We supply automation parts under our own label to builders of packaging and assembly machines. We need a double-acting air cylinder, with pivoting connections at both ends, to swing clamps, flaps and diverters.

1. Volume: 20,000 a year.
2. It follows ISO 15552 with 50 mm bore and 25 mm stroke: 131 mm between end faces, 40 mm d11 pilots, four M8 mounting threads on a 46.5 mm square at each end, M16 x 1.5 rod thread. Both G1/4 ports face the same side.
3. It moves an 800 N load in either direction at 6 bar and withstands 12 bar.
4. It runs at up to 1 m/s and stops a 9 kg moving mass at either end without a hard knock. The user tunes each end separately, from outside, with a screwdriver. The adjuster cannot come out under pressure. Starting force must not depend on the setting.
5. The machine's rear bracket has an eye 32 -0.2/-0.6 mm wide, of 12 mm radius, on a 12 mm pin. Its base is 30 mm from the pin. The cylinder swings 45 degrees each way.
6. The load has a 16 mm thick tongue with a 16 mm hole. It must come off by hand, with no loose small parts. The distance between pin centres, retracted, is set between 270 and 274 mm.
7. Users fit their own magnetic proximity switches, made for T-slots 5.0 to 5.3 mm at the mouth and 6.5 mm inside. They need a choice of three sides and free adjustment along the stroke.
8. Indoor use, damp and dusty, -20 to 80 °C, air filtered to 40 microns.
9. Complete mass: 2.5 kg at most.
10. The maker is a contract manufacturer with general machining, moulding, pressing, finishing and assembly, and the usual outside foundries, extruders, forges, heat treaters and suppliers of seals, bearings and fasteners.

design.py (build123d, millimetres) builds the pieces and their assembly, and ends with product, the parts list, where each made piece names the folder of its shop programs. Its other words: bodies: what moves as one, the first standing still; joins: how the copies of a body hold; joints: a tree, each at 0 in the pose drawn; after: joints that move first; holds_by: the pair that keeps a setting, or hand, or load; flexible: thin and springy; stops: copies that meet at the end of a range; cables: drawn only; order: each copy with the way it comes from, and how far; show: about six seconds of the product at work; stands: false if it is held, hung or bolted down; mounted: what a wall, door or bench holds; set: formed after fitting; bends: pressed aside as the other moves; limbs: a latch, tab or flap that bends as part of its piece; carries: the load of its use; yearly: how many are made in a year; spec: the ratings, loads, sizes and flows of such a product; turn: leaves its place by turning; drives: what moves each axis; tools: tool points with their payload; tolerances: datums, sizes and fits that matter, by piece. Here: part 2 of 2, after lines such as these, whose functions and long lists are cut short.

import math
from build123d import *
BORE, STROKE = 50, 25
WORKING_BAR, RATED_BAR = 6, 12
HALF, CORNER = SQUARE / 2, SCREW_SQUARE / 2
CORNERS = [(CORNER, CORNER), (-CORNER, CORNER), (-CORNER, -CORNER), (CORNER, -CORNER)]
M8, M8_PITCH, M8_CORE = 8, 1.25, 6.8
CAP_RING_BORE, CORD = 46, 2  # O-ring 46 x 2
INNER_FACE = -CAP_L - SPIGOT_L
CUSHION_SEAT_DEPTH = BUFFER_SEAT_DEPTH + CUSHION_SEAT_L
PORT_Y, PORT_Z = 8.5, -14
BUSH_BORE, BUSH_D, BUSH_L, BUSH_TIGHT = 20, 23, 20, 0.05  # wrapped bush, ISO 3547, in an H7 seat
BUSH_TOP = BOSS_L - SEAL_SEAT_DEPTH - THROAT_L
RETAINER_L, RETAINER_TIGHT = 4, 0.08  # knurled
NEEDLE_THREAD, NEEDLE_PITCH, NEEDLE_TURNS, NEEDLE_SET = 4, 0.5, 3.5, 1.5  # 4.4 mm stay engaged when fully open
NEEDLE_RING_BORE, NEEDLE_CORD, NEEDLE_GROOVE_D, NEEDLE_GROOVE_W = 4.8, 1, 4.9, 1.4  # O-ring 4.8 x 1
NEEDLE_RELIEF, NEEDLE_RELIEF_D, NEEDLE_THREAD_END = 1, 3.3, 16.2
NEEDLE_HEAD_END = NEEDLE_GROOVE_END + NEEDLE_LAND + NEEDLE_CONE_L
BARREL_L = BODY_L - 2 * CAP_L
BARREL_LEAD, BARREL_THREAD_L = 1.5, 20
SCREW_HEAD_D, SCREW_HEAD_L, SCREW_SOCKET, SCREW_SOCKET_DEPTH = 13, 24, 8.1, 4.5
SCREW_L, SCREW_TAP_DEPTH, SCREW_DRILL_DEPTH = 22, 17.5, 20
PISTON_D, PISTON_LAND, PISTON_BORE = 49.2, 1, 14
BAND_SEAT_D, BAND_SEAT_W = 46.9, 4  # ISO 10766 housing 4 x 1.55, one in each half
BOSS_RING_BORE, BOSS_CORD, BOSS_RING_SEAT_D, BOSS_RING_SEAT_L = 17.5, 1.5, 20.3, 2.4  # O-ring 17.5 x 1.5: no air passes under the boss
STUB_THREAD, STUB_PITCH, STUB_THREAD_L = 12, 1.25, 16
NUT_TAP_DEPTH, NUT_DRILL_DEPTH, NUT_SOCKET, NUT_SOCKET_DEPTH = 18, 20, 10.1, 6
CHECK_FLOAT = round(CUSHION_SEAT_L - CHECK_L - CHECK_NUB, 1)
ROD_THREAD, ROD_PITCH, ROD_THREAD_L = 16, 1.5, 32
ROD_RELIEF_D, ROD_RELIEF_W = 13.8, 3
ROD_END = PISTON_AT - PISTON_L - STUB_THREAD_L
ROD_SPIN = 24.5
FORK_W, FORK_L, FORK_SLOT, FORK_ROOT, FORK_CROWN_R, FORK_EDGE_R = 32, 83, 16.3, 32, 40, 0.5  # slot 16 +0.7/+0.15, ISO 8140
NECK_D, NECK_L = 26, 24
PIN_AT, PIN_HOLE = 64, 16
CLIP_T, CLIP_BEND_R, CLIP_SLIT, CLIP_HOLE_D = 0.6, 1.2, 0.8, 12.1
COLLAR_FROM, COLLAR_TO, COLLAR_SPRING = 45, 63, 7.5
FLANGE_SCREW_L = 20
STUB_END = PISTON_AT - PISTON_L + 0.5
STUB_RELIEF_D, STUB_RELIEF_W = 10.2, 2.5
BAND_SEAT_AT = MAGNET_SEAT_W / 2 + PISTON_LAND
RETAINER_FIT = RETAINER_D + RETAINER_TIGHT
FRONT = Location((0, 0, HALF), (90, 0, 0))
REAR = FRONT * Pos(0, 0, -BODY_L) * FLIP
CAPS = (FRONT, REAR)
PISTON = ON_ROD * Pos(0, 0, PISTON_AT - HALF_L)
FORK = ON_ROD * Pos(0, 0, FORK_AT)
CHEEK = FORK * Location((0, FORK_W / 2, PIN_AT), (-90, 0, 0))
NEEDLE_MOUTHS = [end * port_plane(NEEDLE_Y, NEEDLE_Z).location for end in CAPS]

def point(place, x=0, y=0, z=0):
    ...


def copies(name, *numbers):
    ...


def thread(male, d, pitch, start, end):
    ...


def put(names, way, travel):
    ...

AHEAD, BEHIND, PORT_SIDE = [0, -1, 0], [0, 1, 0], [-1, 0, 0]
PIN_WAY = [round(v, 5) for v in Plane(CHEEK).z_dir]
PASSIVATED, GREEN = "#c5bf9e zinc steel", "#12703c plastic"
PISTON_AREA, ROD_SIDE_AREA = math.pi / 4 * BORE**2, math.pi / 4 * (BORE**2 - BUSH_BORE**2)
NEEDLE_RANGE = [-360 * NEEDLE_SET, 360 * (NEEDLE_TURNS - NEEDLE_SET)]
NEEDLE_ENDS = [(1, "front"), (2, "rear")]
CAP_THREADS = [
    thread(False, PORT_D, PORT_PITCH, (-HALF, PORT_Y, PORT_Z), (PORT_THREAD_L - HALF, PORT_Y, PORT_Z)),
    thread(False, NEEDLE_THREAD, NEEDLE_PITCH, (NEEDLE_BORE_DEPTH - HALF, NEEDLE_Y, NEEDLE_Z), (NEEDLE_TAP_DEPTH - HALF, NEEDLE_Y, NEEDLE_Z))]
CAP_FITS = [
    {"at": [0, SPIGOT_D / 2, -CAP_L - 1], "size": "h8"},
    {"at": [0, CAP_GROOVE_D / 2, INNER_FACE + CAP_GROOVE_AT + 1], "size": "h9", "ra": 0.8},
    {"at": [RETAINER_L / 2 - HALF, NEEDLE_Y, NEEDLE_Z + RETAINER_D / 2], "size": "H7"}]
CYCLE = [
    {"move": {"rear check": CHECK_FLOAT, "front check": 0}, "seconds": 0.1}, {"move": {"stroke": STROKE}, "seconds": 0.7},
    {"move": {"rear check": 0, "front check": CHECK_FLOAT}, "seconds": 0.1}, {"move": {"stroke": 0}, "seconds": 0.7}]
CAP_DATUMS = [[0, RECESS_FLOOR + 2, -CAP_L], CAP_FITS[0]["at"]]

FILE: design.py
def cap_steps(n, inward):
    """Seals, buffer and needle go into a cap before it meets the barrel."""
    return [
        put(f"Cushion seal-{n}", inward, 20), put(f"Buffer-{n}", inward, 10), put(f"Cap O-ring-{n}", inward, 10),
        {"group": f"needle {n}", "steps": [{"put": [f"Cushion needle-{n}"]}, put(f"Needle O-ring-{n}", [1, 0, 0], 20)]},
        put(f"@needle {n}", PORT_SIDE, 25), put(f"Needle retainer-{n}", PORT_SIDE, 10)]


product = {
    "name": "Pneumatic profile cylinder 50 x 25 with rod clevis and swivel flange",
    "yearly": 20000,
    "pieces": {
        "Barrel": {"folder": "barrel", "material": "aluminium 6063-T6", "finish": "#9d9f9f anodised aluminium",
                   "threads": [thread(False, M8, M8_PITCH, (x, y, s * BARREL_L / 2), (x, y, s * (BARREL_L / 2 - BARREL_THREAD_L))) for x, y in CORNERS for s in (1, -1)]},
        # The caps' thick walls are poured in a gravity die, not a pressure die
        # Their grade is A356-T6: the foundry solution-treats, quenches and ages the castings before they are machined
        "Front cap": {"folder": "front_cap", "material": "aluminium A356", "finish": "#c6c8ca paint", "threads": CAP_THREADS},
        "Rear cap": {"folder": "rear_cap", "material": "aluminium A356", "finish": "#c6c8ca paint", "threads": CAP_THREADS},
        "Cap screw": {"folder": "cap_screw", "material": "bolt steel 23MnB4", "finish": PASSIVATED, "threads": [
            thread(True, M8, M8_PITCH, (0, 0, -2), (0, 0, -SCREW_L)),
            thread(False, M8, M8_PITCH, (0, 0, SCREW_HEAD_L - SCREW_SOCKET_DEPTH), (0, 0, SCREW_HEAD_L - SCREW_TAP_DEPTH))]},
        "Rod bush": {"bought": "wrapped plain bearing bush ISO 3547 20 x 23 x 20, PTFE-lined bronze", "material": "phosphor bronze", "finish": "bronze", "grams": 16},
        "Rod seal": {"bought": "pneumatic rod seal with wiper 20 x 30 x 10.7, snap-in, polyurethane 92 Shore A", "material": "TPU", "finish": GREEN, "grams": 3.3},
        "Cap O-ring": {"bought": f"ORING {CAP_RING_BORE}x{CORD}", "material": "rubber NBR"},
        "Cushion seal": {"bought": "floating cushion seal 25 x 33 x 7 with flow ribs and nubs, polyurethane 92 Shore A", "material": "TPU", "finish": GREEN, "grams": 1.4},
        "Buffer": {"folder": "buffer", "material": "TPU", "finish": GREEN},  # 55 Shore D
        "Cushion needle": {"folder": "cushion_needle", "material": "brass C360", "finish": "brass",
                           "threads": [thread(True, NEEDLE_THREAD, NEEDLE_PITCH, (0, 0, -NEEDLE_HEAD_END - NEEDLE_RELIEF), (0, 0, -NEEDLE_THREAD_END))]},
        "Needle O-ring": {"bought": f"ORING {NEEDLE_RING_BORE}x{NEEDLE_CORD}", "material": "rubber NBR"},
        "Needle retainer": {"folder": "needle_retainer", "material": "brass C360", "finish": "nickel"},
        "Piston rod": {"folder": "piston_rod", "material": "stainless steel 420", "finish": "polished stainless steel", "threads": [
            thread(True, ROD_THREAD, ROD_PITCH, (0, 0, ROD_RELIEF_W), (0, 0, ROD_THREAD_L)),
            thread(True, STUB_THREAD, STUB_PITCH, (0, 0, STUB_END - STUB_RELIEF_W), (0, 0, ROD_END))]},
        "Piston half": {"folder": "piston_half", "material": "aluminium 6061-T6", "finish": "aluminium"},
        "Piston seal": {"bought": "pneumatic piston lip seal 50 x 42 x 5.5, polyurethane 90 Shore A", "material": "TPU", "finish": "#0f5540 plastic", "grams": 2.9},
        "Cushion boss": {"folder": "cushion_boss", "material": "acetal (POM)", "finish": "white plastic"},
        "Boss O-ring": {"bought": f"ORING {BOSS_RING_BORE}x{BOSS_CORD}", "material": "rubber NBR"},
        "Piston O-ring": {"bought": f"ORING {PISTON_BORE}x{CORD}", "material": "rubber NBR"},
        "Ring magnet": {"bought": "bonded ferrite ring magnet 46.5 x 36 x 5, axially magnetised", "material": "ferrite", "finish": "#3a3532 plastic", "grams": 12},
        "Wear band": {"bought": "slit piston guide ring 50 x 46.9 x 4 for ISO 10766 housing", "material": "acetal (POM)", "finish": "grey plastic", "grams": 1.2, "flexible": True},
        "Piston nut": {"folder": "piston_nut", "material": "free-cutting steel 11SMnPb30", "finish": "zinc steel",
                       "threads": [thread(False, STUB_THREAD, STUB_PITCH, (0, 0, 0), (0, 0, NUT_TAP_DEPTH))]},
        "Lock nut": {"bought": "ISO4035 M16x1.5", "finish": PASSIVATED},  # with this pitch it is sold as ISO 8675
        "Fork": {"folder": "fork", "material": "free-cutting steel 11SMnPb30", "finish": PASSIVATED,
                 "threads": [thread(False, ROD_THREAD, ROD_PITCH, (0, 0, 0), (0, 0, FORK_ROOT))]},
        "Fork pin": {"folder": "fork_pin", "material": "cold-heading steel C10C", "finish": PASSIVATED, "set": True},
        "Spring clip": {"folder": "spring_clip", "material": "steel C45", "finish": PASSIVATED, "flexible": True},  # C75S, formed soft and hardened to 48 HRC
        "Swivel flange": {"folder": "swivel_flange", "material": "aluminium A380", "finish": "aluminium"},
        "Lug bush": {"bought": "polymer plain bearing bush 12 x 14 x 12", "material": "acetal (POM)", "finish": "black plastic", "grams": 0.8},
        "Flange screw": {"bought": f"ISO4762 M8x{FLANGE_SCREW_L}", "finish": PASSIVATED},
    },
    "bodies": {
        "cylinder": ["Barrel-1"],
        "piston rings": copies("Piston seal", 1, 2),
        "rod": ["Piston rod-1", *copies("Piston half", 1, 2), *copies("Cushion boss", 1, 2), *copies("Boss O-ring", 1, 2),
                *copies("Wear band", 1, 2), "Piston O-ring-1", "Ring magnet-1", "Piston nut-1", "Lock nut-1", "Fork-1"],
        "pin": ["Fork pin-1", "Spring clip-1"],
        "front needle": ["Cushion needle-1", "Needle O-ring-1"],
        "rear needle": ["Cushion needle-2", "Needle O-ring-2"],
        "front cushion seal": ["Cushion seal-1"],
        "rear cushion seal": ["Cushion seal-2"],
    },
    "joins": [
        ["Rod bush-1", "Front cap-1", "press"], ["Rod seal-1", "Front cap-1", "snap"],
        ["Buffer-1", "Front cap-1", "snap"], ["Buffer-2", "Rear cap-1", "snap"],
        ["Needle retainer-1", "Front cap-1", "press"], ["Needle retainer-2", "Rear cap-1", "press"],
        ["Lug bush-1", "Swivel flange-1", "press"], ["Lug bush-2", "Swivel flange-1", "press"],
        ["Fork pin-1", "Spring clip-1", "stake"],
    ],
    # The unit also swings about the lug bushes, some 50 degrees each way, on the machine's pin and bracket, which are not supplied
    "joints": [
        {"name": "stroke", "type": "slide", "on": "cylinder", "moves": "piston rings", "at": point(PISTON), "axis": AHEAD, "range": [0, STROKE]},
        {"name": "spin", "type": "hinge", "on": "piston rings", "moves": "rod", "at": point(PISTON), "axis": AHEAD},
        {"name": "fork pin", "type": "hinge", "on": "rod", "moves": "pin", "at": point(CHEEK), "axis": PIN_WAY, "range": [-325, 0], "after": {"collar": COLLAR_SPRING}, "holds_by": ["Spring clip-1", "Fork-1"]},
        *[{"name": f"{end} cushion", "type": "screw", "on": "cylinder", "moves": f"{end} needle", "at": point(mouth), "axis": PORT_SIDE, "pitch": NEEDLE_PITCH,
           "range": NEEDLE_RANGE, "holds_by": [f"Needle O-ring-{n}", f"{end.title()} cap-1"]}
          for (n, end), mouth in zip(NEEDLE_ENDS, NEEDLE_MOUTHS)],
        *[{"name": f"{end} check", "type": "slide", "on": "cylinder", "moves": f"{end} cushion seal", "at": point(place, z=INNER_FACE + CUSHION_SEAT_DEPTH), "axis": inward,
           "range": [0, CHECK_FLOAT], "holds_by": "load"}
          for (n, end), place, inward in zip(NEEDLE_ENDS, CAPS, (BEHIND, AHEAD))],
    ],
    # The stroke is 25 with the buffers free; at 12 bar each gives 0.5 mm
    "stops": [
        {"joint": "stroke", "at": 0, "between": ["Piston half-2", "Buffer-2"]},
        {"joint": "stroke", "at": STROKE, "between": ["Piston half-1", "Buffer-1"]},
        *[{"joint": f"{end} cushion", "at": at, "between": [f"Cushion needle-{n}", stop]}
          for n, end in NEEDLE_ENDS for at, stop in zip(NEEDLE_RANGE, (f"{end.title()} cap-1", f"Needle retainer-{n}"))],
        *[{"joint": f"{end} check", "at": at, "between": [f"Cushion seal-{n}", stop]}
          for n, end in NEEDLE_ENDS for at, stop in ((0, f"{end.title()} cap-1"), (CHECK_FLOAT, f"Buffer-{n}"))],
    ],
    # The whole collar bends, and its mouth opens 6.5 mm over the neck under a thumb's push of about 30 N
    "limbs": [{"name": "collar", "of": "Spring clip-1", "box": [[-20, COLLAR_FROM - 0.5, -35], [20, COLLAR_TO + 1, -FORK_W / 2]],
               "at": point(CHEEK, (NECK_D + CLIP_T) / 2, (COLLAR_FROM + COLLAR_TO) / 2, -FORK_W / 2), "axis": AHEAD, "range": [0, COLLAR_SPRING]}],
    "bends": [["Spring clip-1", "Fork-1"]],
    "drives": [{"joint": "stroke", "by": ["Barrel-1", "Piston seal-2"], "rated": round(PISTON_AREA * WORKING_BAR / 10), "peak": round(PISTON_AREA * RATED_BAR / 10), "speed": 1000}],
    "tools": [{"on": "Fork pin-1", "at": point(FORK, z=PIN_AT), "payload_kg": 9}],
    # Supply: air at 6 bar (0.6 to 12) from the machine's 5/2 valve to the two G1/4 ports; its stop circuit vents both.
    # Nothing on the unit is electric: proximity switches in the barrel's slots are the user's.
    "cables": [],
    # The slit wear bands are sprung open over their lands. Seals, bore and rod are greased, and the front end goes on over a sleeve that covers the rod's thread and flats.
    # Tightened with thread lock: piston nut 18 N m, cap screws 14 N m. The flange screws go in dry at 8 N m once the lock has cured,
    # so that they neither lift the cap screws' heads nor turn them. The lock nut is jammed at 30 N m with the fork held.
    "order": [
        {"put": ["Barrel-1"]},
        {"group": "piston", "steps": [
            {"put": ["Piston rod-1"]},
            put("Cushion boss-1", BEHIND, 85), put("Boss O-ring-1", BEHIND, 60),
            {"group": "front half", "steps": [{"put": ["Piston half-1"]}, put("Wear band-1", BEHIND, 12), put("Piston seal-1", AHEAD, 12)]},
            put("@front half", BEHIND, 60),
            put("Piston O-ring-1", BEHIND, 40), put("Ring magnet-1", BEHIND, 45),
            {"group": "rear half", "steps": [{"put": ["Piston half-2"]}, put("Wear band-2", AHEAD, 12), put("Piston seal-2", BEHIND, 12)]},
            put("@rear half", BEHIND, 40),
            {"group": "rear boss", "steps": [{"put": ["Piston nut-1"]}, put("Cushion boss-2", AHEAD, 35), put("Boss O-ring-2", AHEAD, 10)]},
            put("@rear boss", BEHIND, 20)]},
        put("@piston", AHEAD, 110),
        {"group": "front end", "steps": [{"put": ["Front cap-1"]}, put("Rod bush-1", BEHIND, 60), put("Rod seal-1", AHEAD, 15), *cap_steps(1, BEHIND)]},
        put("@front end", AHEAD, 115),
        put(copies("Cap screw", 1, 2, 3, 4), AHEAD, 55),
        {"group": "rear end", "steps": [{"put": ["Rear cap-1"]}, *cap_steps(2, AHEAD)]},
        put("@rear end", BEHIND, 40),
        put(copies("Cap screw", 5, 6, 7, 8), BEHIND, 55),
        {"group": "flange", "steps": [{"put": ["Swivel flange-1"]}, put("Lug bush-1", [0, 0, -1], 20), put("Lug bush-2", [0, 0, 1], 20)]},
        put("@flange", BEHIND, 15),
        put(copies("Flange screw", 1, 2, 3, 4), BEHIND, 30),
        put("Lock nut-1", AHEAD, 35), put("Fork-1", AHEAD, 30),
        {"group": "spring pin", "steps": [{"put": ["Fork pin-1"]}, put("Spring clip-1", PIN_WAY, 10)]},
        {**put("@spring pin", PIN_WAY, 45), "turn": {"at": point(CHEEK), "axis": PIN_WAY, "angle": -90}},
    ],
    "show": [
        *CYCLE,
        {"move": {"spin": -ROD_SPIN, "front cushion": -180, "rear cushion": -180}, "seconds": 0.8},
        {"move": {"collar": COLLAR_SPRING}, "seconds": 0.2}, {"move": {"fork pin": -90}, "seconds": 0.6}, {"move": {"fork pin": 0}, "seconds": 0.6}, {"move": {"collar": 0}, "seconds": 0.2},
        *CYCLE,
        {"move": {"spin": 0, "front cushion": 0, "rear cushion": 0, "front check": 0}, "seconds": 0.6},
    ],
    "stands": False,
    "mounted": ["Swivel flange-1"],  # pinned through its two bushes
    "carries": [{"on": ["Fork pin-1"], "newtons": round(PISTON_AREA * RATED_BAR / 10), "way": BEHIND}],
    "tolerances": {
        "Barrel": {"features": [{"at": [0, BORE / 2, 0], "size": "H9", "ra": 0.4}]},
        "Front cap": {"datums": CAP_DATUMS, "features": [*CAP_FITS, {"at": [0, BUSH_D / 2, BUSH_TOP - BUSH_L / 2], "size": "H7", "position": 0.03}]},
        "Rear cap": {"datums": CAP_DATUMS, "features": CAP_FITS},
        "Piston half": {"features": [{"at": [0, BAND_SEAT_D / 2, BAND_SEAT_AT + BAND_SEAT_W / 2], "size": "h8"}]},
        "Needle retainer": {"features": [{"at": [RETAINER_FIT / 2, 0, -RETAINER_L / 2], "size": "h8"}]},
    },
    "spec": {
        "grams": 2000,
        "celsius": [-20, 80],
        "mates": [["Front cap-1", "G1/4"], ["Rear cap-1", "G1/4"]],
        "loads": [{"in": name, "bar": RATED_BAR} for name in ("Barrel-1", "Front cap-1", "Rear cap-1")]
                 + [{"on": "Fork pin-1", "newtons": round(ROD_SIDE_AREA * RATED_BAR / 10), "way": AHEAD, "at": point(FORK, z=PIN_AT)}],
        "work": [{"drive": "stroke", "by": "fluid", "out": "stroke", "travel": STROKE, "newtons": 800, "rated": round(PISTON_AREA * WORKING_BAR / 10)}],
        # The 8 mm passage is the narrowest place, with 50 mm2: the ring gaps round rod, boss and cushion seal are thin, but each has 68 mm2 or more.
        "flows": [
            {"of": "air", "bar": RATED_BAR, "in": point(FRONT, 3 - HALF, PORT_Y, PORT_Z), "out": point(FRONT, BORE / 2 - 4, 0, INNER_FACE - 5), "open": {"stroke": 0}, "bore": 6},
            {"of": "air", "bar": RATED_BAR, "in": point(REAR, 3 - HALF, PORT_Y, PORT_Z), "out": point(REAR, BORE / 2 - 4, 0, INNER_FACE - 0.5), "open": {"stroke": STROKE}, "bore": 6},
            # With the boss in its seal and the needle shut, the floating seal alone lets air in, and stops it on its way out.
            {"of": "air", "bar": RATED_BAR, "in": point(REAR, 3 - HALF, PORT_Y, PORT_Z), "out": point(REAR, BORE / 2 - 4, 0, INNER_FACE - 0.5),
             "open": {"stroke": STROKE / 2, "rear cushion": NEEDLE_RANGE[0], "rear check": CHECK_FLOAT},
             "shut": {"stroke": STROKE / 2, "rear cushion": NEEDLE_RANGE[0], "rear check": 0}}],
    },
}
